Hello,

We are a service company that stages robot football at fairs and schools, and we build our own playing equipment. We need a new player: a small walking humanoid that finds a 60 g ball, steps up to it and kicks it. We will build five a year.

The league's kid-size limit is 600 mm in height. Our house rules allow feet of up to 180 x 110 mm. Please aim for 4 kg, because our crew lifts the robots all day. They play indoors on dry carpet. Every match has falls, forwards and backwards, and the robot must survive both. From its face it has to get up unaided.

One charge should last 20 minutes of play; we reckon on 90 W on average. Please use the packs that we own: five-cell lithium, 18.5 V, 2 Ah, 100 x 30 x 42 mm, 265 g, with an XT60 plug. A helper must be able to change one without tools in a minute. A referee must be able to stop all motion while the computer stays on, so that we don't lose the match data.

Our vision software runs on a PC/104 computer, 90.17 x 95.89 mm, with the standard four holes. It needs 5 V, has to stay cool, and must be within easy reach for service.

Our workshop is a small sheet-metal and machining shop. Its mill has three axes, and one fitter assembles everything. There is no money for moulds. The finished robot should cost us no more than 9,000 euros, bought parts included, so please don't put a strong drive where a modest one will do.

Regards,
Head of equipment

**Design reasoning**

The hard cases in this brief are one-legged standing, a deep squat and a fall. I reckon with 4.5 kg, or 44 N, since drives, pack and computer are heavy before any frame exists.

**Where the drives go**

Kicking and turning ask for six axes in a leg. Three in an arm let it push off the floor, and two in the neck let the camera search. That makes twenty. Bus servos with their own driver, gearbox and position sensor need only one or two four-core cables per limb. Separate motors and reducers would mean twenty gearboxes for one fitter.

Two sizes are enough. The RX-64 stalls at 5.3 N m and weighs 125 g; the RX-28 stalls at 3.7 N m and weighs 72 g. No rated torque is published, so I take about 0.4 of stall: 2.2 and 1.5 N m.

In the deepest squat, with the shins at 70 degrees, about 3.4 kg stands above them: 3.4 x 9.81 x 0.114 x sin 70 / 2 = 1.8 N m per knee. On one leg, bent by 30 degrees, it is 4.0 x 9.81 x 0.114 x sin 30 = 2.2 N m. The small servo would be over its rating in both cases, so both knee axes get the large one. So do hip roll, which needs about 2.4 N m on one leg, and both ankle axes, which balance the whole robot. Hip yaw, arms and neck get the small one. Large servos everywhere would add 10 x 53 g = 0.53 kg, and cost more.

**A leg that keeps the trunk level**

The usual leg has pitch drives at hip, knee and ankle. The play of all three adds up in the trunk, and the hip drive holds the trunk's moment all the time. I use two parallelograms instead, one for the thigh and one for the shin, each with links of 114 mm and short sides of 28 mm. An upper and a lower knee servo swing them. Hip block, knee block and ankle couplers stay parallel, so of the pitch drives' play only the ankle's tilts the trunk. The price is that the robot can't bend forward at the hip.

Straight links would collide in a squat. At 70 degrees the link lines are only 28 x cos 70 = 9.6 mm apart, while an eye of 19 mm and a bar of 7 mm need 13 mm. I crank the front links forward and the rear ones backward by 11 mm. Each bar then passes the other link's 19 mm eye with 9.6 + 11 - 9.5 - 3.5 = 7.6 mm to spare.

Four links on one parallelogram bind if their lengths differ, so each is milled from 4 mm 7075 plate and both ends are reamed in one set-up. The passive pivots are F696ZZ ball bearings on studs milled in one piece with their blocks. They bear 670 N at rest; I estimate 420 N at the ankle's stall torque with the shin at the end of its range. A bridge joins the two ankle couplers, so that the links of both sides share this moment.

Hip yaw has its own problem. On one leg the hip carries bending of about 2.4 N m, which a small servo's output bearing should not take. Each leg therefore hangs in a four-point ball bearing of 25.4 mm bore, clamped between floor plate and a milled housing, and the servo only turns it. The ring is sold up to 0.127 mm narrow, so a fixed seat would leave it loose. The fitter measures the gap under the housing and picks a shim.

Brackets that span a servo's horn and idler are 0.4 mm wider than that stack. The idler disc slides out on its hub to meet them, and no bearing is loaded endwise.

Both legs are built alike, not mirrored, and one foot plate with two sets of holes serves both sides. The feet are 160 x 96 mm and set 16 mm outward, which leaves 30 mm between them.

**A cage that can be dropped**

The torso's cage is 148 mm wide and 53 mm deep: floor and top of 3 mm 6061 plate, with side frames of 5 mm. A folded sheet box would be lighter, but a 2 mm edge can't take the M2.5 threads that hold floor, top, back and chest. Brackets with little machining are 5052 sheet, laser-cut and folded. At five robots a year nothing repays a mould; the battery's sleeve, with thin walls on five sides, is printed in PA12.

On its face the robot lands on its toes and two 7075 guards, 18 mm proud of the cage. On its back it lands on its heels and a rear guard, which keeps the computer's lid and its screws about 3 mm off the floor.

The arms end in milled paddles. The elbow gives 3.7 / 0.135 = 27 N at the tip. With the arm straight, the tip lies 297 mm from the shoulder's pitch axis, which gives 3.7 / 0.297 = 12 N, both at stall. A reach of 297 mm is too short to push a straight body upright, so the robot has to draw its legs under it while the paddles support it.

**Power, cables and access**

The pack holds 18.5 x 2 = 37 Wh, and 90 W for 20 minutes takes 30 Wh. All servos stalled would draw 10 x 1.9 + 10 x 2.6 = 45 A, so a regulator limits the servo rail to 20 A. One switch cuts this rail and leaves the 5 V converter on. Seven trunks leave the power board, each behind an 8 A fuse; the worst carries 3 x 2.6 = 7.8 A. Every servo hangs on its own spur, and free loops at the joints are at least 18 mm longer than the ends of travel ask.

The computer stands upright on the back plate, on 20 mm standoffs. Its case is open above and below for air. Switches and radio sit on the case's fixed walls, so the vented lid carries no lead and comes off with four screws. The battery slides out to the right, behind two hook-and-loop straps.

Assembly starts with the yaw bearings on the floor plate, while their gaps can be reached. The cage, chest and pre-wired back follow, then legs, arms and head. A leg comes off at its hip yoke with six screws, once its plugs are pulled.

**Check against the brief**

- Height up to 600 mm: met, 580 mm.
- Feet up to 180 x 110 mm: met, 160 x 96 mm.
- Mass 4 kg: missed. Head 0.11, torso 1.46, arms 0.54 and legs 2.42 kg make about 4.5 kg. The twenty servos alone are 1.97 kg. To reach 4 kg, 0.5 kg would have to leave the 2.5 kg that aren't servos, and I know no cheap way. Can your crew accept 4.5 kg, and the little that link covers and longer guards will add?
- Finding and kicking a 60 g ball: to be tested. Standing on one leg asks about 2.4 N m of the hip roll servo, over its assumed rating and 0.45 of stall, so it may last only for a step or a kick. The bent knee has no margin either. Both servos' heat over a match must be worked out, and the servo or gait changed if it fails.
- Falls: missed, and still to be tested. With the head looking fully down, its bracket stands ahead of the front guards and would strike first, so the head has to come up and look ahead in a fall. It can't with the drives stopped, and lowered and turned by 45 degrees it stands further out still, so the front guards must reach past it in every position, also when the robot falls over folded knees; how far, and whether the robot still gets up, has to be worked out. On its back, the loops of the leg cables stand a few millimetres beyond the line from heels to rear guard and get pressed. They must be tied inside that line, with their slack tried again.
- Getting up from the face: to be tested. I estimate the centre of mass only 8 mm inside the toes. The pose splays the folded legs by 32 degrees, the limit named below, so it must be worked out anew. Getting up from the back is not provided for.
- 20 minutes at 90 W: to be tested, like the mean power; the robot sits down at 17 V, and must get 30 of the 37 Wh before that.
- Your pack: met, with 30.4 x 43 mm for its 30 x 42 mm and an XT60 socket. The model expects a protection board in it; do yours have one? Change in a minute without tools: no tool is needed; the time is to be tested.
- Stop with the computer on: met for the drives, which one switch cuts. Stopping all motion: missed. There are no brakes, so the robot sags. May it, or must it sit down under power first? Keeping fingers out of the links: missed. As its knees fold, bars and eyes close to less than a finger: 7.6 mm at 70 degrees, and less beyond, since a stopped servo keeps no limit. Each leg therefore needs a light cover over its links, at some cost in weight. It has to clear the cables, and it brings the legs closer together, so the angles at which they meet must be found again.
- PC/104 computer, 5 V and access: met, with four standoffs, 12.5 W for 10.5 W, and four lid screws. Cooling: to be tested.
- Dry indoor use: met; nothing is sealed beyond the servos' closed cases. Walking on carpet: to be tested.
- Three-axis mill, one fitter and no moulds: met; all milling is done from square sides, and the sleeve is printed.
- 9,000 euros: not costed; quotes and shop hours must still be summed. Two servo sizes, legs built alike, folded brackets and the absence of moulds serve it.

Some weak spots of my own making stay open. A leg meets the other at 7 degrees of inward roll or 30 of yaw, within the joints' own ranges, and only the gait program prevents it. With the knees folded, it also has to keep hip roll under 32 degrees and ankle roll under 17. The motion board must refuse such angles. At a knee's end the links hold an estimated 5.7 N m toward their dead centre, little more than the ankle's 5.3. They also yield by about 1.2 degrees when the robot stands on its toes. Their bars must be stiffened, or the knees stopped short of 70 degrees. The feet have no sensors, so balance rests on the gyroscope and accelerometer in the chest.

**Bare links and a head that strikes first**

The model that follows still lacks the link covers, the longer guards, the re-tied loops, and stiffer bars or a shorter knee travel. All four hold up its release, and so do the motion board's angle limits, the open sums and your answers on weight, pack and stop.

design.py (build123d, millimetres) builds the pieces and their assembly, and ends with product, the parts list, where each made piece names the folder of its shop programs. Part 1 of 3:

FILE: design.py
"""A kid-size soccer humanoid: an open aluminium frame on twenty bus servos.

x points to the robot's left, y to its back, z up.
"""
from functools import cache
from math import cos, radians, sin, tan
from types import SimpleNamespace

from build123d import *


# ---------------------------------------------------------------- stock and screws
THIN, SHEET, HEAVY = 1, 2, 2.5  # 5052 sheet, bent to an inside radius of one thickness
PLATE, THICK_PLATE = 3, 5
M2, M25, M3 = 2, 2.5, 3
PITCH = {M2: 0.4, M25: 0.45, M3: 0.5}
CLEAR = {M2: 2.2, M25: 2.7, M3: 3.2}
SINK = 2.24  # a countersunk head, in thread diameters
TAP_DEPTH = 7
ROOM = 0.2  # round a servo's case
LEAD_IN, RIM = 0.3, 0.5  # on bores, studs and the tips of forks; on the rims of horns and spacers
FORK_PLAY = 0.4  # a fork is wider than its servo; the idler disc slides out on its hub to meet it, and no bearing is loaded endwise
IDLER_FLOAT, IDLER_HEAD, IDLER_RIM, IDLER_FOOT = 0.5, 1, 0.6, 0.3  # the disc is captive between its hub's foot and head
CRADLE_PLAY = 0.2  # in the brackets that are screwed to both flanges of a servo
DOWEL, DOWEL_L, DOWEL_TIGHT, DOWEL_SLIP = 2, 6, 1.98, 2.03  # ISO 2338 pins and their reamed holes
CORNER = 2.5  # inside corners of milled windows

# ---------------------------------------------------------------- servos
# Dynamixel RX-28 and RX-64 to their catalogue sizes. z is the output axis and y points to the near end;
# cover, flange and face are measured from the case's middle. Rated torque is not published, and is taken as 0.4 of stall.
SMALL = SimpleNamespace(name="RX-28", width=35.6, nose=12.3, tail=38.3, body=25, body_tail=33.3, cover=17.75, flange=14.75, flange_t=3,
                        row=15, holes=(4.2, -13.1, -30.4), end_hole=(8.5, -35.8), horn=22, horn_t=4, face=20.8, boss=8, circle=16, screw=M2,
                        rated=1.5, stall=3.7, speed=510)
LARGE = SimpleNamespace(name="RX-64", width=40.2, nose=13, tail=48.1, body=29, body_tail=42.5, cover=20.5, flange=17, flange_t=4,
                        row=17.3, holes=(4, -18, -40), end_hole=(11, -45.3), horn=28, horn_t=4.5, face=23.5, boss=10, circle=22, screw=M25,
                        rated=2.2, stall=5.3, speed=384)
CASE_CORNER, FLANGE_BEVEL, HORN_GAP, BOSS_H, SHAFT, STUD_L = 2, 6, 0.6, 1, 6, 3.5
SEAM, NOTCH, LUG = 0.3, 1.2, 4  # the joints of a case's three shells; its flanges are cut back between the screw lugs
SOCKET_BLOCK, SOCKET = (4, 16, 10), (3.6, 12.6, 5)  # four pins at 2.5 mm, on each side of the case
SPACER, SPACER_SCREWS = 3, (45, 225)
CROSS, DIAGONALS, EIGHT, THREE = (0, 90, 180, 270), (45, 135, 225, 315), range(0, 360, 45), (0, 180, 270)

# ---------------------------------------------------------------- skeleton
HEIGHT = 580
LEG_X, ANKLE_Z, LINK, KNEE_GAP, SHORT_SIDE = 47, 58, 114, 42, 28
KNEE_Z = ANKLE_Z + LINK + KNEE_GAP / 2
HIP_Z = KNEE_Z + KNEE_GAP / 2 + LINK
SHOULDER_Z, SHOULDER_BEND, UPPER_ARM, FOREARM, ARM_OUT = 504, 30, 132, 135, 22
NECK_Y, HEAD_Z = -26, 552

# ---------------------------------------------------------------- legs
# With the knee at its end, the links of both sides hold 5.7 N m toward the dead centre, more than the ankle's stall torque,
# and give 1.2 degrees under the robot's weight on the toes of both feet.
KNEE_RANGE = (-20, 70)
LINK_T, LINK_BAR, LINK_CRANK, LINK_EYE, TIE_PITCH = 4, 7, 11, 19, 12
LINK_X = LARGE.face + SPACER  # inner face of a link, from the leg's middle
BLOCK_X = LINK_X - 0.5
# F696ZZ bears 670 N at rest; the ankle's stall torque asks 420 N of it with the shin at the end of its range.
BEARING = SimpleNamespace(bore=6, outside=15, width=5, flange=17, flange_t=1.2, inner=8.4)
BEARING_X = LINK_X + LINK_T + BEARING.flange_t - BEARING.width
SEAT, STUD = BEARING.outside - 0.01, BEARING.bore - 0.02  # pressed into the link, a slip fit on the stud
STUD_SHOULDER, CAP, CAP_T = 8, 10, 2.2
SPIGOT, SPIGOT_H, HORN_SEAT = SEAT - 0.03, 2.5, LARGE.boss + 0.03  # a knee spacer centres its link on the horn
KNEE_CAP, PILOT_DEPTH = 1, 3  # on the idler's side the spacer is closed by a cap that stands proud of the link
STUD_END = BEARING_X + BEARING.width - ROOM
EAR, EAR_PLAY, CLAMP_UP, CLAMP_DOWN = 3, 0.05, 8, 22  # milled clamps that reach round a servo's flanges
BLOCK_POCKET, BLOCK_CORNER, BLOCK_SKIN = ((-15, 15), (-20, -5)), 3.5, 2
HIP_FORK, HIP_YOKE_W, HIP_YOKE_UP, LEG_PAST = 2 * LARGE.face + FORK_PLAY, 28, 26, 4.5
WING = [(16, 0), (16, 6), (1.5, 27), (0, 42), (30, 42), (30, 3), (28, 0)]  # half of the knee plate's raised part
KNEE_STRAP_FRONT, KNEE_BOSS = -22, 10
COUPLER_RING, COUPLER_END, COUPLER_LUG = 30, 14, 9
BRIDGE_W, BRIDGE_R, BRIDGE_ANGLE, BRIDGE_PITCH = 11, 24.5, 24, 6  # it swings in the gap between the two ankle servos
STRIP = 6
TIE_AHEAD, TIE_UP = 13, 4  # the web lies ahead of the links and above their middle, where the folded ankle clears it
TIE_LAP, TIE_LAP_SCREWS = 16, [(side * 4, TIE_UP) for side in (-1, 1)]
CARRIER_WEB, IDLER_FLOOR = 2, 18.5
ROLL_SERVO_Y, CARRIER_EARS = 53, (-13, -44)  # behind and below the ankle pitch axis
CARRIER_SLOT = (-35, -23)  # the pitch servo's lead passes through the ears
PAD, FOOT_W, FOOT_TOE, FOOT_HEEL, FOOT_LIP, FOOT_OUT, FOOT_BRACKET_W = 1, 96, -71, 89, 13, 16, 30
FOOT_WINDOWS = [([(36, -17), (36, 47), (-3, -17)], 6), ([(37, 54), (37, 83), (15, 54)], 3), ([(3, 78), (3, 49), (25, 78)], 3),
                ([(37, -41), (37, -65), (16, -41)], 3), ([(3, -36), (3, -59), (23, -59)], 3)]  # corners and their radius, for one half
FOOT_ROWS, FOOT_BOLT = (-31.5, 39), 10.5
FOOT_HOLES = [(side * (FOOT_OUT + step * FOOT_BOLT), y) for side in (-1, 1) for step in (-1, 1) for y in FOOT_ROWS]
BRACKET_WINDOW, UPRIGHT_WINDOW, UPRIGHT_WINDOW_Z = (58, 18), (16, 28), 23  # in the web and the rear upright
UPRIGHT_FRONT = -SHORT_SIDE / 2 - IDLER_FLOOR - HORN_GAP - SMALL.horn_t - FORK_PLAY
UPRIGHT_REAR = -SHORT_SIDE / 2 + ROLL_SERVO_Y + LARGE.face
FOOT_TOP = PAD + HEAVY

# ---------------------------------------------------------------- hip yaw
# A four-point ball bearing, KAA10XL0, takes the leg's weight and its bending both ways; the servo only turns it.
INCH = 25.4
YAW = SimpleNamespace(bore=INCH, outside=INCH * 11 / 8, width=INCH * 3 / 16, inner=29, outer=31.4)
YAW_SEAT, YAW_LIP, YAW_SUNK, YAW_NIP = YAW.outside + 0.015, 32.5, 2, 0.02  # floor plate and housing clamp the outer ring between them
HOUSING_H = 7  # the yaw servo stands on the housing and its shim, and higher by so much
# The ring is sold up to 0.127 narrower, and each seat's depth holds 0.03: with the housing down on the ring, 0.33 to 0.58 is left under it.
# That gap is measured, and the housing's shim is picked, in steps of 0.025, to be 0.02 to 0.045 thinner.
HOUSING_SHIM, SEAT_DEPTH_BAND = 0.5, 0.03
HOUSING_SEAT = YAW.width - YAW_SUNK - HOUSING_SHIM - YAW_NIP
HOUSING = [(18, -34), (20, -16), (20, 7), (10.5, 21.5)]  # half of its outline
HOUSING_SCREWS, FLOOR_WINDOW = [(side * 8.5, 18.3) for side in (-1, 1)], ((-10, 10), (-34, -21))
HUB, HUB_SHANK, HUB_FLANGE, HUB_GAP, HUB_CUP, HUB_PILOT = 28, YAW.bore - 0.02, 1.2, 0.4, SMALL.horn + 0.05, 5.3  # the shank ends short of the narrowest inner ring
SHIM = 0.5  # picked to the measured gap under the horn, so that the servo's shaft is not loaded endwise
YAW_RING_Z = HIP_Z + HIP_YOKE_UP
YAW_Z = YAW_RING_Z + SPACER  # the bearing's lower face
FLOOR_Z = YAW_Z + YAW_SUNK  # the floor's upper face
YAW_HORN_Z = FLOOR_Z + HOUSING_SHIM + HOUSING_H + SMALL.flange - SMALL.face
HUB_TOP = YAW_Z + YAW.width + HUB_FLANGE
HUB_L, CUP_DEPTH = HUB_TOP - YAW_Z - HUB_GAP + HUB_PILOT, HUB_TOP - YAW_HORN_Z + SHIM

# ---------------------------------------------------------------- torso
CAGE_X, CAGE_Y, TOP_Z, SHELF_Z = 74, 26.5, 524, 402
SIDE_X = CAGE_X - THICK_PLATE
POST_X = CAGE_X - THICK_PLATE / 2
POST, REAR_POST, WIDE_POST, SERVO_PANEL_Z = 5, 6, 15.5, 461
POST_SCREWS = (-CAGE_Y + POST / 2, CAGE_Y - REAR_POST / 2)
SHELF_FRONT, SHELF_SCREWS, SHELF_DOWELS = -11, (-5, 15), (0.5, 9.5)
TOP_WINDOW = [(21, -21.5), (59, -21.5), (59, -11), (68, -11), (68, 18), (21, 18)]
CABLE_SLOT, CABLE_SLOT_Y = (16, 12), 15
GUARD_X, GUARD_FRONT, GUARD_SCREWS, GUARD_PAST = 64.5, -44.5, (-24, -19), 3
HOOP_Z, HOOP_BACK, HOOP_SCREWS = 369, 66, (15, 22)
# A fall on the back ends on the heels and the rear guard, 3 mm clear of the computer's lid and its screws.
REAR_GUARD_Z, REAR_GUARD_BACK, REAR_GUARD_HALF, REAR_GUARD_BAR, REAR_GUARD_FOOT = 498, 70, 48, (4, 8), 5.5
BACK_SCREWS = (388, 445, 510)
CHEST_X, CHEST_Y, CHEST_Z, CHEST_BOX, CHEST_HOLES, CHEST_BAR = 12, -33, 431.5, (108, 60, 19.5), (99, 51), 6
MOTION_BOARD, MOTION_SOCKETS = (105, 57), {"power board": (-44, -5), "RS-232": (-44, 10)}

# ---------------------------------------------------------------- battery
BATTERY, BATTERY_Y, BATTERY_Z = (100, 30, 42), 4.5, 407.5  # it slides out to the right, over the side frame's sill
SLEEVE_WALL, SLEEVE_FOOT, SLEEVE_END, SLEEVE_ROOF, SLEEVE_MOUTH, SLEEVE_RIBS = 1.5, 2.5, 59, -46, 12, (-28, 0, 28)
SLEEVE_HALF, SLEEVE_H = BATTERY[1] / 2 + PAD + ROOM, BATTERY[2] + 1  # inside
SLEEVE_SCREWS, SLEEVE_HOLE, SLEEVE_SLOT = (111, 20), 2.9, 4  # countersunk at the mouth; slots at the closed end take up the print's shrinkage
FOAM = (92, 38)
# Two straps stay on the bars at the sleeve's mouth, and lap over the pack's end. Peeled apart, they swing out like doors; nothing is threaded.
STRAP_W, STRAP_T, STRAP_Z, STRAP_LAP, STRAP_TAB = 25, 1.5, 17, (-3, 15), 14
STRAP_BAR, STRAP_SLOT = (4.5, 2.5), 2
BAR_IN = BATTERY[1] / 2 + ROOM + STRAP_T
BAR_OUT, JAMB = BAR_IN + STRAP_BAR[1], STRAP_BAR[0] + STRAP_SLOT + 1
RIBBON, RIBBON_TAB = (12, 0.4), 22

# ---------------------------------------------------------------- back
# On the back plate, places are (to the robot's right, height).
BACK_Y = CAGE_Y + SHEET
BOARD_T, BOARD_CORNER, SHORT_POST, COMPUTER_POST, LID_POST, CHEST_POST, SOCKET_H = 1.6, 2, 5, 20, 35, 8, 6
CASE_W, CASE_BOTTOM, CASE_TOP, CASE_DEPTH, CASE_RIM, CASE_BARS = 122, 365, 493, 34, 6, ((404.5, 414.5), (480, 493))
LID_BOTTOM, LID_POSTS = 373, [(side * 55.5, z) for side in (-1, 1) for z in (410, 486)]
VENT, VENT_PITCH, VENTS, VENT_Z = (64, 5), 9, 11, 448
BACK_WINDOWS = [((-46, 46), (362, 402)), ((-68, 68), (417, 440)), ((-68, 68), (504, 522)),
                *[((side * a, side * 68), z) for side in (-1, 1) for a, z in ((57, (362, 402)), (56, (454, 480)))]]
# PC/104: the board and its four holes, from the corner by the bus, seen on the parts' side. It stands with the bus to the robot's left.
PC104, PC104_HOLES, PC104_Z = (90.17, 95.89), [(5.08, 5.08), (85.09, 5.08), (8.89, 90.81), (82.55, 90.81)], 448
PC104_SOCKETS = {"supply": (1, -34), "radio": (-1, -35), "RS-232": (-1, -10), "camera": (-1, 12)}  # on the lower or upper edge, and how far to the right
PORT = (10, 10, 5)
POWER_Z = 384  # sockets and fuses lie on a strip below the computer; a tongue reaches up under it
POWER_OUTLINE = [(-58, -19.5), (58, -19.5), (58, 19.5), (38, 19.5), (38, 67), (-38, 67), (-38, 19.5), (-58, 19.5)]
POWER_HOLES = [(-51.5, -14.5), (51.5, -14.5), (-51.5, 14.5), (51.5, 14.5), (-14, 62), (9, 62)]
# The upright sockets stand 11 mm below the computer's edge at their latches, and to the right of its supply plug.
POWER_SOCKETS = {"left ankle": (-38.5, -6.5), "left hip": (-21, -6.5), "right ankle": (-3.5, -6.5), "right hip": (14, -6.5),
                 "left arm": (-15.5, 2), "neck": (3.25, 2), "right arm": (22, 2), "motion board": (-54, 0), "computer": (-48.5, 2),
                 "battery": (44.5, 0), "switches": (31.5, 40), "regulator input": (24, 54.5), "regulator output": (-28, 53.5)}
REGULATOR, REGULATOR_Z, REGULATOR_PITCH = (37, 34, 13), 472, 30
RADIO, RADIO_AT, RADIO_PITCH = (44, 18, 7), (48, 455), 30
SWITCH_HOLE, SWITCH_Y, SWITCH_Z = (13, 19.2), 40, (468, 440)
PLUG_HOLE, PLUG_Y = (12, 20), 39.5  # for the battery's XT60 plug
LEAD_WINDOW, LEAD_WINDOW_AT, WAY_CORNER = (30, 20), (37, 468), 4
GROMMET_WALL, GROMMET_LIP = 0.8, 1

# ---------------------------------------------------------------- arms and head
CRADLE = 2 * SMALL.flange + CRADLE_PLAY
FORK = 2 * (SMALL.face + SPACER) + FORK_PLAY  # inside the brackets that span a small servo
YOKE_W, YOKE_PAST, YOKE_SLOT = 30, 12, 6.5
CRADLE_W, CRADLE_DOWN, ROD, ROD_L, ROD_PITCH = 28, 46.5, 5, 42, (20, 18)
ELBOW_W = 27
PADDLE_W, PADDLE_T, PADDLE_FLOOR, PADDLE_RIM, PADDLE_TIP = 44, 5.5, 2.5, 2, 14
SLOT, SLOT_RIB, SLOT_FIRST, SLOT_PITCH = (11, 22), 5, 58, 27
NECK_REACH = (-11, 18)
HEAD_RING, HEAD_BAR = 24, 12
CAMERA, CAMERA_PITCH = (22, 9, 7), 15  # under the bracket

X, Y, Z = Vector(1, 0, 0), Vector(0, 1, 0), Vector(0, 0, 1)
LOW = (Align.CENTER, Align.CENTER, Align.MIN)
HIGH = (Align.CENTER, Align.CENTER, Align.MAX)
UNDERSIDE = Plane((0, 0, 0), x_dir=-X, z_dir=-Z)


# ================================================================ patterns and features
def ring(servo, angles):
    """Places on a horn's bolt circle."""
    return [(servo.circle / 2 * cos(radians(a)), servo.circle / 2 * sin(radians(a))) for a in angles]


def rows(servo, *which):
    """Flange holes of a servo: pairs 0 to 2 along its sides, pair 3 at its far end."""
    pairs = [(servo.row, y) for y in servo.holes] + [servo.end_hole]
    return [(side * pairs[k][0], pairs[k][1]) for k in which for side in (-1, 1)]


def grid(pitch):
    return [(i * pitch[0] / 2, j * pitch[1] / 2) for i in (-1, 1) for j in (-1, 1)]


def shifted(points, by):
    return [(x + by[0], y + by[1]) for x, y in points]


def plane(origin, z, y):
    return Plane(origin, x_dir=y.cross(z), z_dir=z)


def recess_floor(servo):
    return servo.face - servo.horn_t - HORN_GAP


def holes(face, points, diameter, depth=None):
    with Locations(face), Locations(*points):
        Hole(diameter / 2, depth)


def tapped(face, points, size, depth=TAP_DEPTH):
    """Blind threads, drilled three pitches deeper."""
    holes(face, points, size, depth)
    holes(face, points, size - PITCH[size], depth + 3 * PITCH[size])


def countersunk(face, points, size):
    with Locations(face), Locations(*points):
        CounterSinkHole(CLEAR[size] / 2, SINK * size / 2, counter_sink_angle=90)


def span(x, y, radius=0, mode=Mode.ADD):
    """A rectangle from x[0] to x[1] and from y[0] to y[1]."""
    size = abs(x[1] - x[0]), abs(y[1] - y[0])
    with Locations((sum(x) / 2, sum(y) / 2)):
        RectangleRounded(*size, radius, mode=mode) if radius else Rectangle(*size, mode=mode)


def rounded_polygon(corners, radius):
    with BuildSketch(mode=Mode.PRIVATE) as shape:
        with BuildLine():
            Polyline(*corners, close=True)
        make_face()
        if radius:
            fillet(shape.vertices(), radius)
    face = shape.sketch.face()
    return face if face.normal_at().Z > 0 else -face


def cover_window(servo):
    """Room for the raised cover of a servo."""
    half = servo.body / 2 + ROOM
    span((-half, half), (-servo.body_tail - ROOM, servo.nose + ROOM), CASE_CORNER + ROOM, Mode.SUBTRACT)


def channel(inside, height, t, length):
    """Sheet bent to a U: the web's outer face on z = 0, the legs rising at both ends of x."""
    half = inside / 2
    with BuildSketch(Plane.XZ, mode=Mode.PRIVATE) as section:
        span((-half - t, half + t), (0, height + 4 * t), 2 * t)
        span((-half, half), (t, height + 4 * t), t, Mode.SUBTRACT)
        span((-half - t, half + t), (height, height + 4 * t), mode=Mode.SUBTRACT)
    extrude(section.sketch, amount=length / 2, both=True)


def fork(inside, height, t, length):
    """A channel whose tips are broken inside, to lead it over a servo."""
    channel(inside, height, t, length)
    for side in (-1, 1):
        x = side * inside / 2
        tip = Plane.XZ * rounded_polygon([(x, height), (x + side * LEAD_IN, height), (x, height - LEAD_IN)], 0)
        extrude(tip, amount=length, both=True, mode=Mode.SUBTRACT)


def horn_end(face, servo):
    """A leg's end on a horn: three screws, and a slot that slides over the horn's pilot."""
    with BuildSketch(face, mode=Mode.PRIVATE) as slot:
        SlotCenterPoint((0, LEG_PAST), (0, 0), servo.boss + ROOM)
    extrude(slot.sketch, amount=2 * HEAVY, both=True, mode=Mode.SUBTRACT)
    holes(face, ring(servo, THREE), CLEAR[servo.screw], 2 * HEAVY)


def ear_holes(points):
    """Through both ears of a clamp, with a lead-in on the ears' inner edges."""
    for side in (-1, 1):
        holes(Plane.YZ.offset(side * EAR_OUT), points, CLEAR[M25], EAR + ROOM / 2)
        with BuildSketch(Plane.XZ, mode=Mode.PRIVATE) as bevel:
            add(rounded_polygon([(side * EAR_IN, EAR_TIP), (side * (EAR_IN + LEAD_IN), EAR_TIP), (side * EAR_IN, EAR_TIP + LEAD_IN)], 0))
        extrude(bevel.sketch, amount=LINK, both=True, mode=Mode.SUBTRACT)


def studs(points, foot):
    """Bearing studs with their shoulders, tapped through."""
    with BuildSketch(Plane.XZ, mode=Mode.PRIVATE) as section:
        add(rounded_polygon([(0, foot), (STUD_SHOULDER / 2, foot), (STUD_SHOULDER / 2, BEARING_X), (STUD / 2, BEARING_X),
                             (STUD / 2, STUD_END - LEAD_IN), (STUD / 2 - LEAD_IN, STUD_END), (0, STUD_END)], 0))
    stud = revolve(section.sketch.faces(), Axis.Z, mode=Mode.PRIVATE)
    with Locations(*points):
        add(stud)
    holes(Plane.XY, points, M3)


def lead_in(face, points, diameter):
    """Breaks the mouth of a bore."""
    with Locations(face), Locations(*points):
        Cone(diameter / 2 - LEAD_IN, diameter / 2 + LEAD_IN, 2 * LEAD_IN, align=HIGH, mode=Mode.SUBTRACT)


def tray(width, height, depth):
    """Thin sheet with four walls folded up, and open corners."""
    channel(width - 2 * THIN, depth, THIN, height - 6 * THIN)
    with BuildPart(mode=Mode.PRIVATE) as across:
        channel(height - 2 * THIN, depth, THIN, width - 6 * THIN)
    add(across.part.rotate(Axis.Z, 90))


# ================================================================ leg
def link_outline(first_eye):
    """A cranked bar from an eye at the origin to an eye at (0, LINK)."""
    outer, inner = LINK_CRANK + LINK_BAR / 2, LINK_CRANK - LINK_BAR / 2

    def neck(r):
        a, b = radians(45), radians(30)
        leave, arrive = (r * cos(a), -r * sin(a)), (-r * sin(b), r * cos(b))
        return leave, (outer, leave[1] + outer - leave[0]), (inner, arrive[1] + (inner - arrive[0]) * tan(b)), arrive

    near, far = neck(first_eye / 2), [(x, LINK - y) for x, y in neck(LINK_EYE / 2)]
    with BuildSketch(mode=Mode.PRIVATE) as outline:
        with BuildLine():
            FilletPolyline(near[0], near[1], far[1], far[0], radius=9)
            ThreePointArc(far[0], (-LINK_EYE / 2, LINK), far[3])
            FilletPolyline(far[3], far[2], near[2], near[3], radius=8)
            ThreePointArc(near[3], (-first_eye / 2, 0), near[0])
        make_face()
    return outline.sketch


TIE_HOLES = [(LINK_CRANK, LINK / 2 + side * TIE_PITCH / 2) for side in (-1, 1)]


def bearing_seats(points):
    for face in (Plane.XY.offset(LINK_T / 2), Plane.XY.offset(-LINK_T / 2).rotated((0, 180, 0))):
        with Locations(face), Locations(*points):
            CounterSinkHole(SEAT / 2, SEAT / 2 + LEAD_IN, counter_sink_angle=90)


def make_front_link():
    with BuildPart() as link:
        extrude(link_outline(LARGE.horn), amount=LINK_T / 2, both=True)
        bearing_seats([(0, 0), (0, LINK)])
        holes(Plane.XY, ring(LARGE, CROSS), CLEAR[M25])
        holes(Plane.XY, TIE_HOLES, CLEAR[M2])
    return link.part


def make_rear_link():
    with BuildPart() as link:
        extrude(link_outline(LINK_EYE), amount=LINK_T / 2, both=True)
        bearing_seats([(0, 0), (0, LINK)])
        holes(Plane.XY, TIE_HOLES, CLEAR[M2])
    return link.part


def tie_half(side, ahead, hole):
    """An angle that laps over its fellow in the leg's middle; z runs back from the web, and y up from the middle of the links."""
    half, tab = STRIP / 2, (TIE_PITCH + STRIP) / 2
    with BuildPart() as tie:
        channel(2 * (LINK_X - SHEET), ahead + half, SHEET, 2 * tab)
        with BuildSketch(Plane.YZ.offset(-side * TIE_LAP / 2)):
            span((TIE_UP - half, TIE_UP + half), (0, ahead))
            span((-tab, tab), (ahead - half, ahead + half))
        extrude(amount=side * LINK, mode=Mode.INTERSECT)
        holes(Plane.YZ.offset(side * LINK_X), [(k * TIE_PITCH / 2, ahead) for k in (-1, 1)], M2)
        holes(Plane.XY, TIE_LAP_SCREWS, hole)
    return tie.part


def make_shin_tie():
    return tie_half(-1, TIE_AHEAD, M2)


def make_shin_tie_lap():
    return tie_half(1, TIE_AHEAD + SHEET, CLEAR[M2])


def make_pivot_cap():
    with BuildPart() as cap:
        Cylinder(CAP / 2, CAP_T, align=LOW)
        countersunk(Plane.XY.offset(CAP_T), [(0, 0)], M3)
    return cap.part


def spacer(servo, diameter, thickness, bore, depth=None):
    """A disc that sits on a horn's pilot."""
    Cylinder(diameter / 2, thickness, align=LOW)
    holes(UNDERSIDE, [(0, 0)], bore, depth)
    lead_in(UNDERSIDE, [(0, 0)], bore)
    holes(Plane.XY, ring(servo, EIGHT), CLEAR[servo.screw])


def make_knee_spacer():
    with BuildPart() as disc:
        Cylinder(SPIGOT / 2, SPACER + SPIGOT_H, align=LOW)
        chamfer(disc.edges().sort_by(Axis.Z)[-1], LEAD_IN)
        spacer(LARGE, LARGE.horn, SPACER, HORN_SEAT)
    return disc.part


def make_knee_idler_spacer():
    """Its spigot ends in a cap over the idler's hub, with a hole for the key."""
    with BuildPart() as disc:
        Cylinder(SPIGOT / 2, SPACER + SPIGOT_H, align=LOW)
        chamfer(disc.edges().sort_by(Axis.Z)[-1], LEAD_IN)
        Cylinder(CAP / 2, SPACER + LINK_T + KNEE_CAP, align=LOW)
        chamfer(disc.edges().sort_by(Axis.Z)[-1], LEAD_IN)
        spacer(LARGE, LARGE.horn, SPACER, HORN_SEAT, PILOT_DEPTH)
        holes(Plane.XY, [(0, 0)], CLEAR[M3])
    return disc.part


def horn_spacer(thickness):
    """Two screws of its own hold it on the horn while the fork slides over it."""
    with BuildPart() as disc:
        spacer(SMALL, SMALL.horn, thickness, SMALL.boss + ROOM)
        chamfer(disc.faces().sort_by(Axis.Z)[-1].outer_wire().edges(), RIM)
        countersunk(Plane.XY.offset(thickness), ring(SMALL, SPACER_SCREWS), M2)
    return disc.part


def make_horn_spacer():
    return horn_spacer(SPACER)


def make_elbow_spacer():
    return horn_spacer(2 * SPACER)


def make_hip_yoke():
    with BuildPart() as yoke:
        fork(HIP_FORK, HIP_YOKE_UP + LEG_PAST, HEAVY, HIP_YOKE_W)
        for side in (-1, 1):
            horn_end(plane((side * HIP_FORK / 2, 0, HIP_YOKE_UP), side * X, Z), LARGE)
        holes(Plane.YZ, [(side * 9.5, 8) for side in (-1, 1)], CLEAR[M25])
        holes(Plane.XY, [(0, 0)], SMALL.boss + ROOM)
        holes(Plane.XY, ring(SMALL, DIAGONALS), CLEAR[M2])
    return yoke.part


EAR_IN, EAR_OUT = LARGE.flange + EAR_PLAY, LARGE.flange + EAR
EAR_TIP, CLAMP_FLOOR = LARGE.body / 2 + ROOM, LARGE.width / 2 + ROOM
CLAMP_HOLES = [(y, LARGE.row) for y in LARGE.holes[:2]]


def make_hip_block():
    """Clamps one side of the hip roll servo and carries two pivots; z runs outward from the servo's middle."""
    with BuildPart() as block:
        with BuildSketch(Plane.XY.offset(EAR_TIP)):
            span((-EAR_OUT, EAR_OUT), (-CLAMP_DOWN, CLAMP_UP))
        extrude(amount=BLOCK_X - EAR_TIP)
        with BuildSketch(Plane.XY.offset(EAR_TIP)):
            Rectangle(2 * EAR_IN, 4 * CLAMP_DOWN)
        extrude(amount=CLAMP_FLOOR - EAR_TIP, mode=Mode.SUBTRACT)
        with BuildSketch(Plane.XY.offset(CLAMP_FLOOR)):
            span(*BLOCK_POCKET, BLOCK_CORNER)
        extrude(amount=BLOCK_X - BLOCK_SKIN - CLAMP_FLOOR, mode=Mode.SUBTRACT)
        studs([(side * SHORT_SIDE / 2, 0) for side in (-1, 1)], BLOCK_X)
        ear_holes(CLAMP_HOLES)
    return block.part


KNEE_INNER, KNEE_OUTER = KNEE_GAP / 2 - LARGE.row, KNEE_GAP / 2 + LARGE.row
KNEE_COLUMNS = [-SHORT_SIDE / 2 - y for y in LARGE.holes]
STRAP_HOLES = [(KNEE_COLUMNS[0], side * KNEE_INNER) for side in (-1, 1)]
WING_HOLES = [(KNEE_COLUMNS[2], side * KNEE_INNER) for side in (-1, 1)]
WING_SINKS = [(x, side * KNEE_OUTER) for side in (-1, 1) for x in KNEE_COLUMNS[1:]]  # two countersunk screws centre and clock each servo
WING_UNDER = LARGE.cover + ROOM
WING_TOP = WING_UNDER + PLATE


def make_knee_plate():
    """Ties both knee servos together: a strap between their covers, and a wing with a pivot over each."""
    strap = KNEE_GAP / 2 - LARGE.body / 2 - ROOM
    pivots = [(SHORT_SIDE / 2, side * KNEE_GAP / 2) for side in (-1, 1)]
    with BuildPart() as plate:
        with BuildSketch(Plane.XY.offset(LARGE.flange)):
            add(rounded_polygon(WING[1:] + [(x, -y) for x, y in WING[-2:0:-1]], CORNER))
        extrude(amount=WING_TOP - LARGE.flange)
        with BuildSketch(Plane.XY.offset(LARGE.flange)):
            span((KNEE_STRAP_FRONT, WING[0][0] + STRIP), (-strap, strap), CORNER)
        extrude(amount=PLATE)
        with BuildSketch(Plane.XY.offset(LARGE.flange)):
            with Locations(*[(0, y) for _, y in pivots]):
                Rectangle(LINK, LARGE.body + 2 * ROOM)
        extrude(amount=WING_UNDER - LARGE.flange, mode=Mode.SUBTRACT)
        with Locations(*[(*p, WING_TOP) for p in pivots]):
            Cylinder(KNEE_BOSS / 2, BLOCK_X - WING_TOP, align=LOW)
        studs(pivots, BLOCK_X)
        holes(Plane.XY, STRAP_HOLES + WING_HOLES, CLEAR[M25])
        countersunk(Plane.XY.offset(WING_TOP), WING_SINKS, M25)
    return plate.part


BRIDGE = Rot(0, 0, BRIDGE_ANGLE) * Pos(BRIDGE_R, 0)
BRIDGE_SCREWS = [(0, side * BRIDGE_PITCH / 2) for side in (-1, 1)]
BRIDGE_HOLES = [tuple((BRIDGE * Pos(*p)).position)[:2] for p in BRIDGE_SCREWS]


def wrapped(*discs):
    """The outline round discs (centre, diameter) that follow each other counterclockwise."""
    centres, radii, normals = [Vector(c) for c, _ in discs], [d / 2 for _, d in discs], []
    for k, (centre, radius) in enumerate(zip(centres, radii)):
        ahead = centres[(k + 1) % len(discs)] - centre
        lean = (radius - radii[(k + 1) % len(discs)]) / ahead.length
        normals.append(ahead.normalized() * lean + ahead.normalized().cross(Z) * (1 - lean ** 2) ** 0.5)
    with BuildSketch(mode=Mode.PRIVATE) as outline:
        with BuildLine():
            arcs = [TangentArc(c + r * normals[k - 1], c + r * normals[k], tangent=Z.cross(normals[k - 1])) for k, (c, r) in enumerate(zip(centres, radii))]
            for before, after in zip(arcs, arcs[1:] + arcs[:1]):
                Line(before @ 1, after @ 0)
        make_face()
    return outline.sketch


def make_ankle_coupler():
    """The lower side of the shin's parallelogram, screwed to the ankle pitch horn; its lug takes the bridge."""
    with BuildPart() as coupler:
        with BuildSketch(Plane.XY.offset(LARGE.face)):
            add(wrapped(((0, 0), COUPLER_RING), ((SHORT_SIDE, 0), COUPLER_END), (BRIDGE_HOLES[1], COUPLER_LUG)))
        extrude(amount=BLOCK_X - LARGE.face)
        studs([(0, 0), (SHORT_SIDE, 0)], BLOCK_X)
        holes(Plane.XY.offset(LARGE.face), [(0, 0)], LARGE.boss + ROOM, BOSS_H + ROOM / 2)
        countersunk(Plane.XY.offset(BLOCK_X), ring(LARGE, DIAGONALS) + BRIDGE_HOLES, M25)
    return coupler.part


def make_idle_ankle_coupler():
    with BuildPart() as coupler:
        add(make_ankle_coupler())
        mirror(about=Plane.XZ, mode=Mode.REPLACE)
    return coupler.part


def make_coupler_bridge():
    """Makes the two couplers one, so that the links of both sides share the ankle's moment."""
    with BuildPart() as bridge:
        Box(2 * LARGE.face, BRIDGE_W, THICK_PLATE)
        for side in (-1, 1):
            tapped(plane((side * LARGE.face, 0, 0), side * X, Y), BRIDGE_SCREWS, M25)
    return bridge.part


def make_idler_carrier():
    """Clamps the front of the ankle pitch servo and carries the roll idler; z runs forward from the pitch axis."""
    pad = LARGE.flange - LARGE.flange_t - ROOM
    with BuildPart() as carrier:
        with BuildSketch(Plane.XY.offset(EAR_TIP)):
            span((-EAR_OUT, EAR_OUT), (-CLAMP_DOWN, LARGE.nose + 1))
        extrude(amount=CLAMP_FLOOR + CARRIER_WEB - EAR_TIP)
        with BuildSketch(Plane.XY.offset(EAR_TIP)):
            for side in (-1, 1):
                span((side * pad, side * EAR_IN), (-LINK, LINK))
        extrude(amount=CLAMP_FLOOR - EAR_TIP, mode=Mode.SUBTRACT)
        with Locations((0, 0, IDLER_FLOOR)):
            Cylinder(SMALL.horn / 2 + HORN_GAP, LARGE.nose, align=LOW, mode=Mode.SUBTRACT)
        holes(Plane.XY, [(0, 0)], M3)
        ear_holes(CLAMP_HOLES)
    return carrier.part


CARRIER_SEAT = ROLL_SERVO_Y - LARGE.flange
CARRIER_FACE = ROLL_SERVO_Y - WING_TOP


def flange_outline(servo, bevel=FLANGE_BEVEL):
    half = servo.width / 2
    side = [(half - bevel, -servo.tail), (half, bevel - servo.tail), (half, servo.nose - bevel), (half - bevel, servo.nose)]
    return rounded_polygon(side + [(-x, y) for x, y in side[::-1]], 0)


def make_ankle_carrier():
    """Joins the two ankle servos at right angles; z runs backward from the pitch axis."""
    with BuildPart() as carrier:
        with BuildSketch(Plane.XY.offset(CARRIER_FACE)):
            add(flange_outline(LARGE, bevel=LARGE.tail + CARRIER_EARS[1]))
        extrude(amount=CARRIER_SEAT - CARRIER_FACE)
        with BuildSketch(Plane.XY.offset(EAR_TIP)):
            for side in (-1, 1):
                span((side * EAR_IN, side * LARGE.width / 2), CARRIER_EARS)
        extrude(amount=CARRIER_FACE - EAR_TIP)
        with BuildSketch(Plane.XY.offset(CARRIER_FACE + PLATE)):
            span((-EAR_TIP, EAR_TIP), (-LARGE.body_tail - ROOM, LINK), CASE_CORNER + ROOM)
        extrude(amount=LARGE.nose, mode=Mode.SUBTRACT)
        with BuildSketch(Plane.XY.offset(CARRIER_FACE)):
            span((-10, 10), (-36, 4), 5)
        extrude(amount=PLATE, mode=Mode.SUBTRACT)
        with BuildSketch(Plane.XY.offset(EAR_TIP)):
            span((-LINK, LINK), CARRIER_SLOT)
        extrude(amount=CARRIER_FACE - EAR_TIP, mode=Mode.SUBTRACT)
        holes(Plane.XY, rows(LARGE, 0, 3), CLEAR[M25])
        ear_holes(CARRIER_EAR_HOLES)
    return carrier.part


CARRIER_EAR_HOLES = [(y, LARGE.row) for y in LARGE.holes[1:]]
FOOT_BRACKET_Y = (UPRIGHT_FRONT + UPRIGHT_REAR) / 2
FOOT_BOLTS = [(y - FOOT_BRACKET_Y, side * FOOT_BOLT) for y in FOOT_ROWS for side in (-1, 1)]


def make_foot_bracket():
    half, axis = (UPRIGHT_REAR - UPRIGHT_FRONT) / 2, ANKLE_Z - FOOT_TOP
    with BuildPart() as bracket:
        fork(2 * half, axis + LEG_PAST, HEAVY, FOOT_BRACKET_W)
        horn_end(plane((-half, 0, axis), -X, Z), SMALL)
        horn_end(plane((half, 0, axis), X, Z), LARGE)
        holes(Plane.XY, FOOT_BOLTS, CLEAR[M25])
        with BuildSketch(Plane.XY.offset(HEAVY)), Locations((sum(FOOT_ROWS) / 2 - FOOT_BRACKET_Y, 0)):
            RectangleRounded(*BRACKET_WINDOW, 5)
        extrude(amount=-HEAVY, mode=Mode.SUBTRACT)
        with BuildSketch(plane((half, 0, UPRIGHT_WINDOW_Z), X, Z)):
            RectangleRounded(*UPRIGHT_WINDOW, 5)
        extrude(amount=HEAVY, mode=Mode.SUBTRACT)
    return bracket.part


def foot_windows():
    for corners, radius in FOOT_WINDOWS:
        for side in (-1, 1):
            add(rounded_polygon([(side * x, y) for x, y in corners], radius))


def make_foot_plate():
    """One plate for both feet, with two sets of holes for the bracket."""
    with BuildPart() as foot:
        with BuildSketch(Plane.YZ):
            span((FOOT_TOE, 2 * FOOT_HEEL), (0, 2 * FOOT_LIP), 2 * HEAVY)
            span((FOOT_TOE + HEAVY, 2 * FOOT_HEEL), (HEAVY, 3 * FOOT_LIP), HEAVY, Mode.SUBTRACT)
            span((FOOT_TOE, FOOT_HEEL), (0, FOOT_LIP), mode=Mode.INTERSECT)
        extrude(amount=FOOT_W / 2, both=True)
        fillet(foot.edges().filter_by(Axis.Z).group_by(Axis.Y)[-1], 5)
        fillet(foot.edges().filter_by(Axis.Y).group_by(Axis.Z)[-1], 3)
        with BuildSketch():
            foot_windows()
        extrude(amount=HEAVY, mode=Mode.SUBTRACT)
        countersunk(plane((0, 0, 0), -Z, Y), FOOT_HOLES, M25)
    return foot.part


def make_sole_pad():
    with BuildPart() as pad:
        with BuildSketch():
            span((1 - FOOT_W / 2, FOOT_W / 2 - 1), (FOOT_TOE + 2 * HEAVY, FOOT_HEEL - 1), 4)
        extrude(amount=PAD)
        with BuildSketch():
            foot_windows()
        extrude(amount=PAD, mode=Mode.SUBTRACT)
        holes(Plane.XY, FOOT_HOLES, 6)
    return pad.part


# ================================================================ torso
HIP_YAW_ON_FLOOR = [Location((side * LEG_X, 0), -side * 90) for side in (-1, 1)]
GUARD_HOLES = [(side * GUARD_X, y) for side in (-1, 1) for y in GUARD_SCREWS]
POST_HOLES = [(side * POST_X, y) for side in (-1, 1) for y in POST_SCREWS]
FLOOR_DOWELS = [(side * POST_X, 0) for side in (-1, 1)]


def make_floor_plate():
    with BuildPart() as floor:
        with BuildSketch():
            Rectangle(2 * CAGE_X, 2 * CAGE_Y)
            with Locations(*HIP_YAW_ON_FLOOR):
                Circle(YAW_LIP / 2, mode=Mode.SUBTRACT)
                span(*FLOOR_WINDOW, CORNER, Mode.SUBTRACT)
            with Locations((0, -CABLE_SLOT_Y), (0, CABLE_SLOT_Y)):
                RectangleRounded(*CABLE_SLOT, WAY_CORNER, mode=Mode.SUBTRACT)
        extrude(amount=PLATE)
        axes = [(side * LEG_X, 0) for side in (-1, 1)]
        holes(Plane.XY.offset(PLATE), axes, YAW_SEAT, YAW_SUNK)
        lead_in(Plane.XY.offset(PLATE), axes, YAW_SEAT)
        for servo in HIP_YAW_ON_FLOOR:
            holes(servo, rows(SMALL, 1, 2), CLEAR[M25])
            countersunk(servo * Location(UNDERSIDE), HOUSING_SCREWS, M25)
        holes(Plane.XY, POST_HOLES + GUARD_HOLES, CLEAR[M25])
        holes(Plane.XY, FLOOR_DOWELS, DOWEL_TIGHT)
    return floor.part


def housing_outline(bore):
    half = SMALL.body / 2 + ROOM
    add(rounded_polygon(HOUSING + [(-x, y) for x, y in HOUSING[::-1]], CORNER))
    span((-half, half), (-LINK, -HOUSING[1][0]), CORNER, Mode.SUBTRACT)
    Circle(bore / 2, mode=Mode.SUBTRACT)


def make_housing_shim():
    with BuildPart() as shim:
        with BuildSketch():
            housing_outline(round(YAW.outside + LEAD_IN, 1))
        extrude(amount=HOUSING_SHIM)
        holes(Plane.XY, rows(SMALL, 1, 2) + HOUSING_SCREWS, CLEAR[M25])
    return shim.part


def make_yaw_housing():
    """Holds the bearing down and carries the yaw servo on two legs; y points to the servo's near end."""
    half = SMALL.body / 2 + ROOM
    with BuildPart() as housing:
        with BuildSketch():
            housing_outline(YAW_LIP)
        extrude(amount=HOUSING_H)
        with BuildSketch(Plane.XY.offset(HOUSING_H)):
            span((-half, half), (-LINK, SMALL.nose + ROOM), CASE_CORNER + ROOM)
        extrude(amount=SMALL.flange - SMALL.cover - ROOM, mode=Mode.SUBTRACT)
        holes(UNDERSIDE, [(0, 0)], YAW_SEAT, HOUSING_SEAT)
        lead_in(UNDERSIDE, [(0, 0)], YAW_SEAT)
        holes(Plane.XY, rows(SMALL, 1, 2), CLEAR[M25])
        holes(Plane.XY, HOUSING_SCREWS, M25)
    return housing.part


def make_yaw_hub():
    """Fills the bearing's bore, with a cup that centres the horn and a pilot for ring and yoke; z runs down from its flange."""
    shank, pilot, end = HUB_SHANK / 2, SMALL.boss / 2, HUB_L - HUB_PILOT
    with BuildPart() as hub:
        with BuildSketch(Plane.XZ):
            add(rounded_polygon([(0, 0), (HUB / 2, 0), (HUB / 2, HUB_FLANGE), (shank, HUB_FLANGE), (shank, end - LEAD_IN), (shank - LEAD_IN, end),
                                 (pilot, end), (pilot, HUB_L - LEAD_IN), (pilot - LEAD_IN, HUB_L), (0, HUB_L)], 0))
        revolve(axis=Axis.Z)
        holes(UNDERSIDE, [(0, 0)], HUB_CUP, CUP_DEPTH)
        lead_in(UNDERSIDE, [(0, 0)], HUB_CUP)
        holes(UNDERSIDE, [(0, 0)], SMALL.boss + ROOM, CUP_DEPTH + BOSS_H)
        holes(Plane.XY, ring(SMALL, DIAGONALS), CLEAR[M2])
    return hub.part


def make_yaw_ring():
    """Clamps the bearing's inner ring against the hub's flange."""
    with BuildPart() as disc:
        spacer(SMALL, HUB, SPACER, SMALL.boss + ROOM)
    return disc.part


def make_yaw_shim():
    with BuildPart() as shim:
        Cylinder(SMALL.horn / 2 - RIM, SHIM, align=LOW)
        holes(Plane.XY, [(0, 0)], SMALL.boss + RIM)
        holes(Plane.XY, ring(SMALL, DIAGONALS), CLEAR[M25])
    return shim.part


def make_top_plate():
    neck = Location((0, NECK_Y), 180)
    with BuildPart() as top:
        with BuildSketch() as outline:
            Rectangle(2 * CAGE_X, 2 * CAGE_Y)
            span((-19, 19), (NECK_Y - 8, 0), CORNER)
            fillet([v for v in outline.vertices() if v.Y == -CAGE_Y and abs(v.X) < SIDE_X], CORNER)
            with Locations(neck):
                cover_window(SMALL)
            for side in (-1, 1):
                add(rounded_polygon([(side * x, y) for x, y in TOP_WINDOW], CORNER), mode=Mode.SUBTRACT)
        extrude(amount=PLATE)
        holes(neck, rows(SMALL, 0, 2), CLEAR[M25])
        holes(Plane.XY, POST_HOLES + GUARD_HOLES, CLEAR[M25])
    return top.part


CHEST_BARS = [CHEST_Z + side * CHEST_HOLES[1] / 2 for side in (-1, 1)]
SHELF_MIDDLE = SHELF_Z + THICK_PLATE / 2
SHELF_TOP = SHELF_Z + THICK_PLATE
BED = BATTERY_Z - SLEEVE_FOOT - SHELF_Z  # what is left of the shelf under the sleeve


def make_left_side_frame():
    """x runs to the robot's back, y is the height above the ground, z runs outward."""
    front, rear = POST - CAGE_Y, CAGE_Y - REAR_POST
    with BuildPart() as frame:
        with BuildSketch() as outline:
            span((-CAGE_Y, CAGE_Y), (FLOOR_Z, TOP_Z))
            for z in CHEST_BARS:
                span((CHEST_Y, -CAGE_Y), (z - CHEST_BAR / 2, z + CHEST_BAR / 2))
            fillet([v for v in outline.vertices() if abs(v.X + CAGE_Y) < ROOM and FLOOR_Z + 1 < v.Y < TOP_Z - 1], CORNER)
            span((front, CAGE_Y - WIDE_POST), (FLOOR_Z + POST, SHELF_Z), CORNER, Mode.SUBTRACT)
            span((front, rear), (SHELF_TOP, SERVO_PANEL_Z), CORNER, Mode.SUBTRACT)
            with Locations((0, SHOULDER_Z)):
                cover_window(SMALL)
        extrude(amount=THICK_PLATE)
        with BuildSketch(Plane.XY.offset(PLATE)):  # the servo's screw heads lie under the turning yoke
            span((front, rear - CORNER), (SERVO_PANEL_Z - POST, TOP_Z + POST))
        extrude(amount=THICK_PLATE, mode=Mode.SUBTRACT)
        holes(Plane.XY, shifted(rows(SMALL, 0, 2), (0, SHOULDER_Z)), CLEAR[M25])
        holes(Plane.XY, [(y, SHELF_MIDDLE) for y in SHELF_SCREWS], CLEAR[M25])
        holes(Plane.XY, [(y, SHELF_MIDDLE) for y in SHELF_DOWELS], DOWEL_SLIP)
        holes(Plane.XY, [(y, HOOP_Z) for y in HOOP_SCREWS], M25)
        middle = THICK_PLATE / 2
        holes(plane((0, FLOOR_Z, middle), -Y, Z), [(0, 0)], DOWEL_SLIP, POST)
        for y in POST_SCREWS:
            tapped(plane((y, TOP_Z, middle), Y, Z), [(0, 0)], M25)
            tapped(plane((y, FLOOR_Z, middle), -Y, Z), [(0, 0)], M25, TAP_DEPTH - 1)
        for z in CHEST_BARS:
            tapped(plane((CHEST_Y, z, middle), -X, Z), [(0, 0)], M25, TAP_DEPTH - 1)
        for z in (*BACK_SCREWS, REAR_GUARD_Z):
            edge = plane((CAGE_Y, z, middle), X, Z)
            holes(edge, [(0, 0)], M25, REAR_POST) if SHELF_Z < z < SERVO_PANEL_Z else tapped(edge, [(0, 0)], M25, TAP_DEPTH - 1)
    return frame.part


def make_right_side_frame():
    with BuildPart() as frame:
        add(make_left_side_frame())
        mirror(about=Plane.YZ, mode=Mode.REPLACE)
    return frame.part


def make_shelf():
    """The battery's sleeve lies in a bed that holds it endwise."""
    with BuildPart() as shelf:
        with BuildSketch():
            span((-SIDE_X, SIDE_X), (SHELF_FRONT, CAGE_Y - REAR_POST))
            for x in (-34, 0, 34):
                span((x - 15, x + 15), (SHELF_FRONT + STRIP, CAGE_Y - REAR_POST - STRIP), CORNER, Mode.SUBTRACT)
        extrude(amount=THICK_PLATE)
        with Locations((0, 0, BED)):
            Box(2 * (SLEEVE_END + ROOM), 2 * CAGE_Y, THICK_PLATE, align=LOW, mode=Mode.SUBTRACT)
        holes(Plane.XY, shifted(grid(SLEEVE_SCREWS), (0, BATTERY_Y)), M25)
        for side in (-1, 1):
            end = plane((side * SIDE_X, 0, THICK_PLATE / 2), side * X, Z)
            tapped(end, [(side * y, 0) for y in SHELF_SCREWS], M25)
            holes(end, [(side * y, 0) for y in SHELF_DOWELS], DOWEL_TIGHT, DOWEL_L - 1)
    return shelf.part


SLEEVE_SINKS, SLEEVE_SLOTS = grid(SLEEVE_SCREWS)[:2], grid(SLEEVE_SCREWS)[2:]

def make_battery_sleeve():
    """Walls the soft pack in on five sides; ribs lean it on the back plate, and each jamb of its mouth has a bar for a strap."""
    end, outside, top = BATTERY[0] / 2, SLEEVE_HALF + SLEEVE_WALL, SLEEVE_H + SLEEVE_WALL
    flare = 2 * RIM
    with BuildPart() as sleeve:
        with BuildSketch(Plane.XZ):
            span((-end, end + PAD + SLEEVE_WALL), (-SLEEVE_WALL, top))
            for side in (-1, 1):
                span((side * SLEEVE_END, side * (SLEEVE_END - SLEEVE_MOUTH)), (-SLEEVE_FOOT, 0))
        extrude(amount=outside, both=True)
        with BuildSketch(Plane.XZ):
            span((-end, JAMB - end), (-SLEEVE_WALL, top))
        extrude(amount=BAR_OUT, both=True)
        with BuildSketch():
            side = [(-SLEEVE_END, BAR_IN), (JAMB - flare - end, BAR_IN), (JAMB - end, SLEEVE_HALF), (end + PAD, SLEEVE_HALF)]
            add(rounded_polygon(side + [(x, -y) for x, y in side[::-1]], 0))
        room = extrude(amount=top, mode=Mode.PRIVATE)
        with BuildSketch(Plane.XZ):  # the roof is cut back, and has a lead-in
            add(rounded_polygon([(-SLEEVE_END, 0), (SLEEVE_END, 0), (SLEEVE_END, SLEEVE_H), (SLEEVE_ROOF + flare, SLEEVE_H),
                                 (SLEEVE_ROOF, SLEEVE_H + RIM), (SLEEVE_ROOF, top), (-SLEEVE_END, top)], 0))
        add(room & extrude(amount=BAR_OUT, both=True, mode=Mode.PRIVATE), mode=Mode.SUBTRACT)
        with Locations((STRAP_BAR[0] + STRAP_SLOT / 2 - end, 0, STRAP_Z)):
            Box(STRAP_SLOT, 2 * BAR_OUT, STRAP_W + 2 * RIM, mode=Mode.SUBTRACT)
        with BuildSketch(Plane.XY.offset(-SLEEVE_WALL)):
            for x in SLEEVE_RIBS:
                span((x - SLEEVE_WALL, x + SLEEVE_WALL), (outside, CAGE_Y - ROOM - BATTERY_Y))
        extrude(amount=top + SLEEVE_WALL)
        with Locations(*SLEEVE_SINKS):
            CounterSinkHole(SLEEVE_HOLE / 2, SINK * M25 / 2, SLEEVE_FOOT, 90)
        with BuildSketch(), Locations(*SLEEVE_SLOTS):
            SlotOverall(SLEEVE_SLOT, SLEEVE_HOLE)
        extrude(amount=-SLEEVE_FOOT, mode=Mode.SUBTRACT)
    return sleeve.part


def make_battery_pad():  # lines the sleeve's front and rear wall
    with BuildPart() as pad:
        Box(*FOAM, PAD, align=LOW)
    return pad.part


def make_battery_buffer():  # lines its closed end
    with BuildPart() as buffer:
        Box(BATTERY[1] - 2 * PAD, FOAM[1], PAD, align=LOW)
    return buffer.part


GUARD_Z = (FLOOR_Z + TOP_Z) / 2


def guard_bar(inside, reach, screws, hole):
    """A U cut from plate: its outer face on y = 0, its legs along y."""
    half = inside / 2
    with BuildPart() as bar:
        with BuildSketch():
            span((-half - PLATE, half + PLATE), (0, reach), 1)
            span((-half, half), (PLATE, 2 * reach), CORNER, Mode.SUBTRACT)
        extrude(amount=STRIP)
        holes(Plane.YZ, [(y, STRIP / 2) for y in screws], hole)
    return bar.part


def make_front_guard():
    screws = [y - GUARD_FRONT for y in GUARD_SCREWS]
    return guard_bar(TOP_Z - FLOOR_Z - 2 * PLATE, max(screws) + GUARD_PAST, screws, M25)


def make_rear_hoop():
    screws = [HOOP_BACK - y for y in HOOP_SCREWS]
    return guard_bar(2 * CAGE_X, max(screws) + LEG_PAST, screws, CLEAR[M25])


def make_rear_guard():
    """Two struts that stand on the side frames, and a bar across the top of the computer; y runs back from the back plate."""
    (bar, height), reach, root = REAR_GUARD_BAR, REAR_GUARD_BACK - BACK_Y, CAGE_X - REAR_GUARD_FOOT - CORNER
    outer = [(CAGE_X, 0), (CAGE_X, PLATE), (root + 1, PLATE), (REAR_GUARD_HALF, reach)]
    inner = [(REAR_GUARD_HALF - CORNER, reach - bar), (root - CORNER, 0)]
    with BuildPart() as guard:
        with BuildSketch() as outline:
            add(rounded_polygon(outer + [(-x, y) for x, y in outer[::-1] + inner[::-1]] + inner, 0))
            fillet([v for v in outline.vertices() if v.Y > ROOM and abs(v.X) < CAGE_X - ROOM], CORNER)
        extrude(amount=height)
        holes(plane((0, PLATE, height / 2), Y, Z), [(side * POST_X, 0) for side in (-1, 1)], CLEAR[M25], PLATE)
    return guard.part


CHEST_FRAME_HOLES = grid((2 * POST_X, CHEST_HOLES[1]))


def make_chest_frame():
    half = (CHEST_HOLES[1] + CHEST_BAR) / 2
    with BuildPart() as frame:
        with BuildSketch():
            Rectangle(2 * CAGE_X, 2 * half)
            for side in (-1, 1):
                span((side * CHEST_BAR / 2, side * 2 * CAGE_X), (CHEST_BAR - half, half - CHEST_BAR), CORNER, Mode.SUBTRACT)
        extrude(amount=PLATE)
        holes(Plane.XY, CHEST_FRAME_HOLES + shifted(grid(CHEST_HOLES), (CHEST_X, 0)), CLEAR[M25])
    return frame.part


def make_chest_box():
    with BuildPart() as box:
        tray(*CHEST_BOX)
        holes(Plane.XY, grid(CHEST_HOLES), CLEAR[M25])
    return box.part


PC104_MOUNTS = shifted(PC104_HOLES, (-PC104[0] / 2, -PC104[1] / 2))
COMPUTER_POSTS = [(y, PC104_Z - x) for x, y in PC104_MOUNTS]
POWER_POSTS = shifted(POWER_HOLES, (0, POWER_Z))
BACK_HOLES = [(side * POST_X, z) for side in (-1, 1) for z in BACK_SCREWS]
REAR_GUARD_HOLES = [(side * POST_X, REAR_GUARD_Z) for side in (-1, 1)]
REGULATOR_HOLES = [(side * REGULATOR_PITCH / 2, REGULATOR_Z) for side in (-1, 1)]
RADIO_HOLES = [(side * RADIO_PITCH / 2, 0) for side in (-1, 1)]
LEAD_WINDOWS = [(side * LEAD_WINDOW_AT[0], LEAD_WINDOW_AT[1]) for side in (-1, 1)]


def make_back_plate():
    with BuildPart() as plate:
        with BuildSketch():
            span((-CAGE_X, CAGE_X), (FLOOR_Z - PLATE, TOP_Z + PLATE))
            for window in BACK_WINDOWS:
                span(*window, CORNER, Mode.SUBTRACT)
            with Locations(*LEAD_WINDOWS):
                RectangleRounded(*LEAD_WINDOW, WAY_CORNER, mode=Mode.SUBTRACT)
        extrude(amount=SHEET)
        holes(Plane.XY, BACK_HOLES + REAR_GUARD_HOLES + REGULATOR_HOLES, CLEAR[M25])
        holes(Plane.XY, POWER_POSTS + COMPUTER_POSTS + LID_POSTS, CLEAR[M3])
    return plate.part


def make_computer_case():
    """Two walls that stay on the back plate with the switches and the radio; air and leads pass its open top and bottom."""
    inside, middle = CASE_W / 2 - CASE_RIM, (CASE_BOTTOM + CASE_TOP) / 2
    with BuildPart() as case:
        with BuildPart(mode=Mode.PRIVATE) as walls:
            channel(CASE_W - 2 * THIN, CASE_DEPTH, THIN, CASE_TOP - CASE_BOTTOM)
        add(Pos(0, middle) * walls.part)
        with BuildSketch():
            span((-inside, inside), (CASE_BOTTOM - CASE_RIM, CASE_BARS[0][0]), SHEET)
            span((-inside, inside), (CASE_BARS[0][1], CASE_BARS[1][0]), SHEET)
        extrude(amount=THIN, mode=Mode.SUBTRACT)
        holes(Plane.XY, COMPUTER_POSTS + LID_POSTS, CLEAR[M3])
        holes(plane((-CASE_W / 2, RADIO_AT[1], RADIO_AT[0] - BACK_Y), -X, Z), RADIO_HOLES, CLEAR[M25], 2 * THIN)
        with BuildSketch(Plane.YZ.offset(CASE_W / 2)):
            with Locations(*[(z, SWITCH_Y - BACK_Y) for z in SWITCH_Z]):
                Rectangle(*SWITCH_HOLE[::-1])
            with Locations((POWER_Z + POWER_SOCKETS["battery"][1], PLUG_Y - BACK_Y)):
                RectangleRounded(*PLUG_HOLE[::-1], SHEET)
        extrude(amount=-THIN, mode=Mode.SUBTRACT)
    return case.part


def make_case_lid():
    """It carries no lead, stands on posts of its own, and comes off between hoop and guard."""
    with BuildPart() as lid:
        with BuildSketch():
            span((-CASE_W / 2, CASE_W / 2), (LID_BOTTOM, CASE_TOP), CORNER)
            with Locations((0, VENT_Z)), GridLocations(VENT_PITCH, 0, VENTS, 1):
                SlotOverall(*VENT, rotation=90, mode=Mode.SUBTRACT)
        extrude(amount=THIN)
        holes(Plane.XY, LID_POSTS, CLEAR[M3])
    return lid.part


def board(size, points, hole):
    with BuildPart() as laminate:
        with BuildSketch():
            RectangleRounded(*size, BOARD_CORNER)
        extrude(amount=BOARD_T)
        holes(Plane.XY, points, hole)
    return laminate.part


def make_motion_board():
    return board(MOTION_BOARD, grid(CHEST_HOLES), CLEAR[M25])


def make_power_board():
    with BuildPart() as laminate:
        with BuildSketch():
            add(rounded_polygon(POWER_OUTLINE, BOARD_CORNER))
        extrude(amount=BOARD_T)
        holes(Plane.XY, POWER_HOLES, CLEAR[M3])
    return laminate.part


# ================================================================ arm and head
YOKE_OUT = 2 * SHEET + SHOULDER_BEND  # from the pitch horn to the roll axis


def make_shoulder_yoke():
    """The web sits on the pitch horn; two quarter-round cheeks reach out and down to the roll axis."""
    half, centre = YOKE_W / 2, (-SHOULDER_BEND, 2 * SHEET)
    with BuildPart() as yoke:
        channel(FORK, YOKE_OUT + YOKE_W, SHEET, 4 * SHOULDER_BEND)
        with BuildSketch(Plane.YZ) as cheek:
            with Locations(centre):
                Circle(SHOULDER_BEND + half)
                Circle(SHOULDER_BEND - half, mode=Mode.SUBTRACT)
            span((centre[0], half), (centre[1], YOKE_OUT + half), mode=Mode.INTERSECT)
            span((-half, half), (0, centre[1]))
            span((centre[0] - YOKE_PAST, centre[0]), (YOKE_OUT - half, YOKE_OUT + half))
            fillet(cheek.vertices().group_by(Axis.X)[0], 9)
            with Locations((-SHOULDER_BEND, YOKE_OUT)):
                Circle(SMALL.boss / 2 + 0.5, mode=Mode.SUBTRACT)
                span((-YOKE_W, 0), (-YOKE_SLOT / 2, YOKE_SLOT / 2), mode=Mode.SUBTRACT)
        extrude(amount=FORK, both=True, mode=Mode.INTERSECT)
        holes(Plane.YZ, shifted(ring(SMALL, [a for a in EIGHT if a != 180]), (-SHOULDER_BEND, YOKE_OUT)), CLEAR[M2])
        holes(Plane.XY, [(0, 0)], SMALL.boss + ROOM)
        holes(Plane.XY, ring(SMALL, EIGHT), CLEAR[M2])
    return yoke.part


CRADLE_HOLES = [(x, CRADLE_DOWN + y) for x, y in rows(SMALL, 3)]


def make_arm_cradle():
    with BuildPart() as cradle:
        fork(CRADLE, CRADLE_DOWN - SMALL.body_tail - ROOM, SHEET, CRADLE_W)
        holes(Plane.YZ, CRADLE_HOLES, CLEAR[M25])
        holes(Plane.XY, grid(ROD_PITCH[::-1]), CLEAR[M25])
    return cradle.part


def make_arm_rod():
    with BuildPart() as rod:
        Cylinder(ROD / 2, ROD_L, align=LOW)
        chamfer(rod.edges().filter_by(GeomType.CIRCLE), LEAD_IN)
        tapped(plane((0, 0, ROD_L), Z, Y), [(0, 0)], M25)
        tapped(plane((0, 0, 0), -Z, Y), [(0, 0)], M25)
    return rod.part


ELBOW_DOWN = UPPER_ARM - CRADLE_DOWN - ROD_L
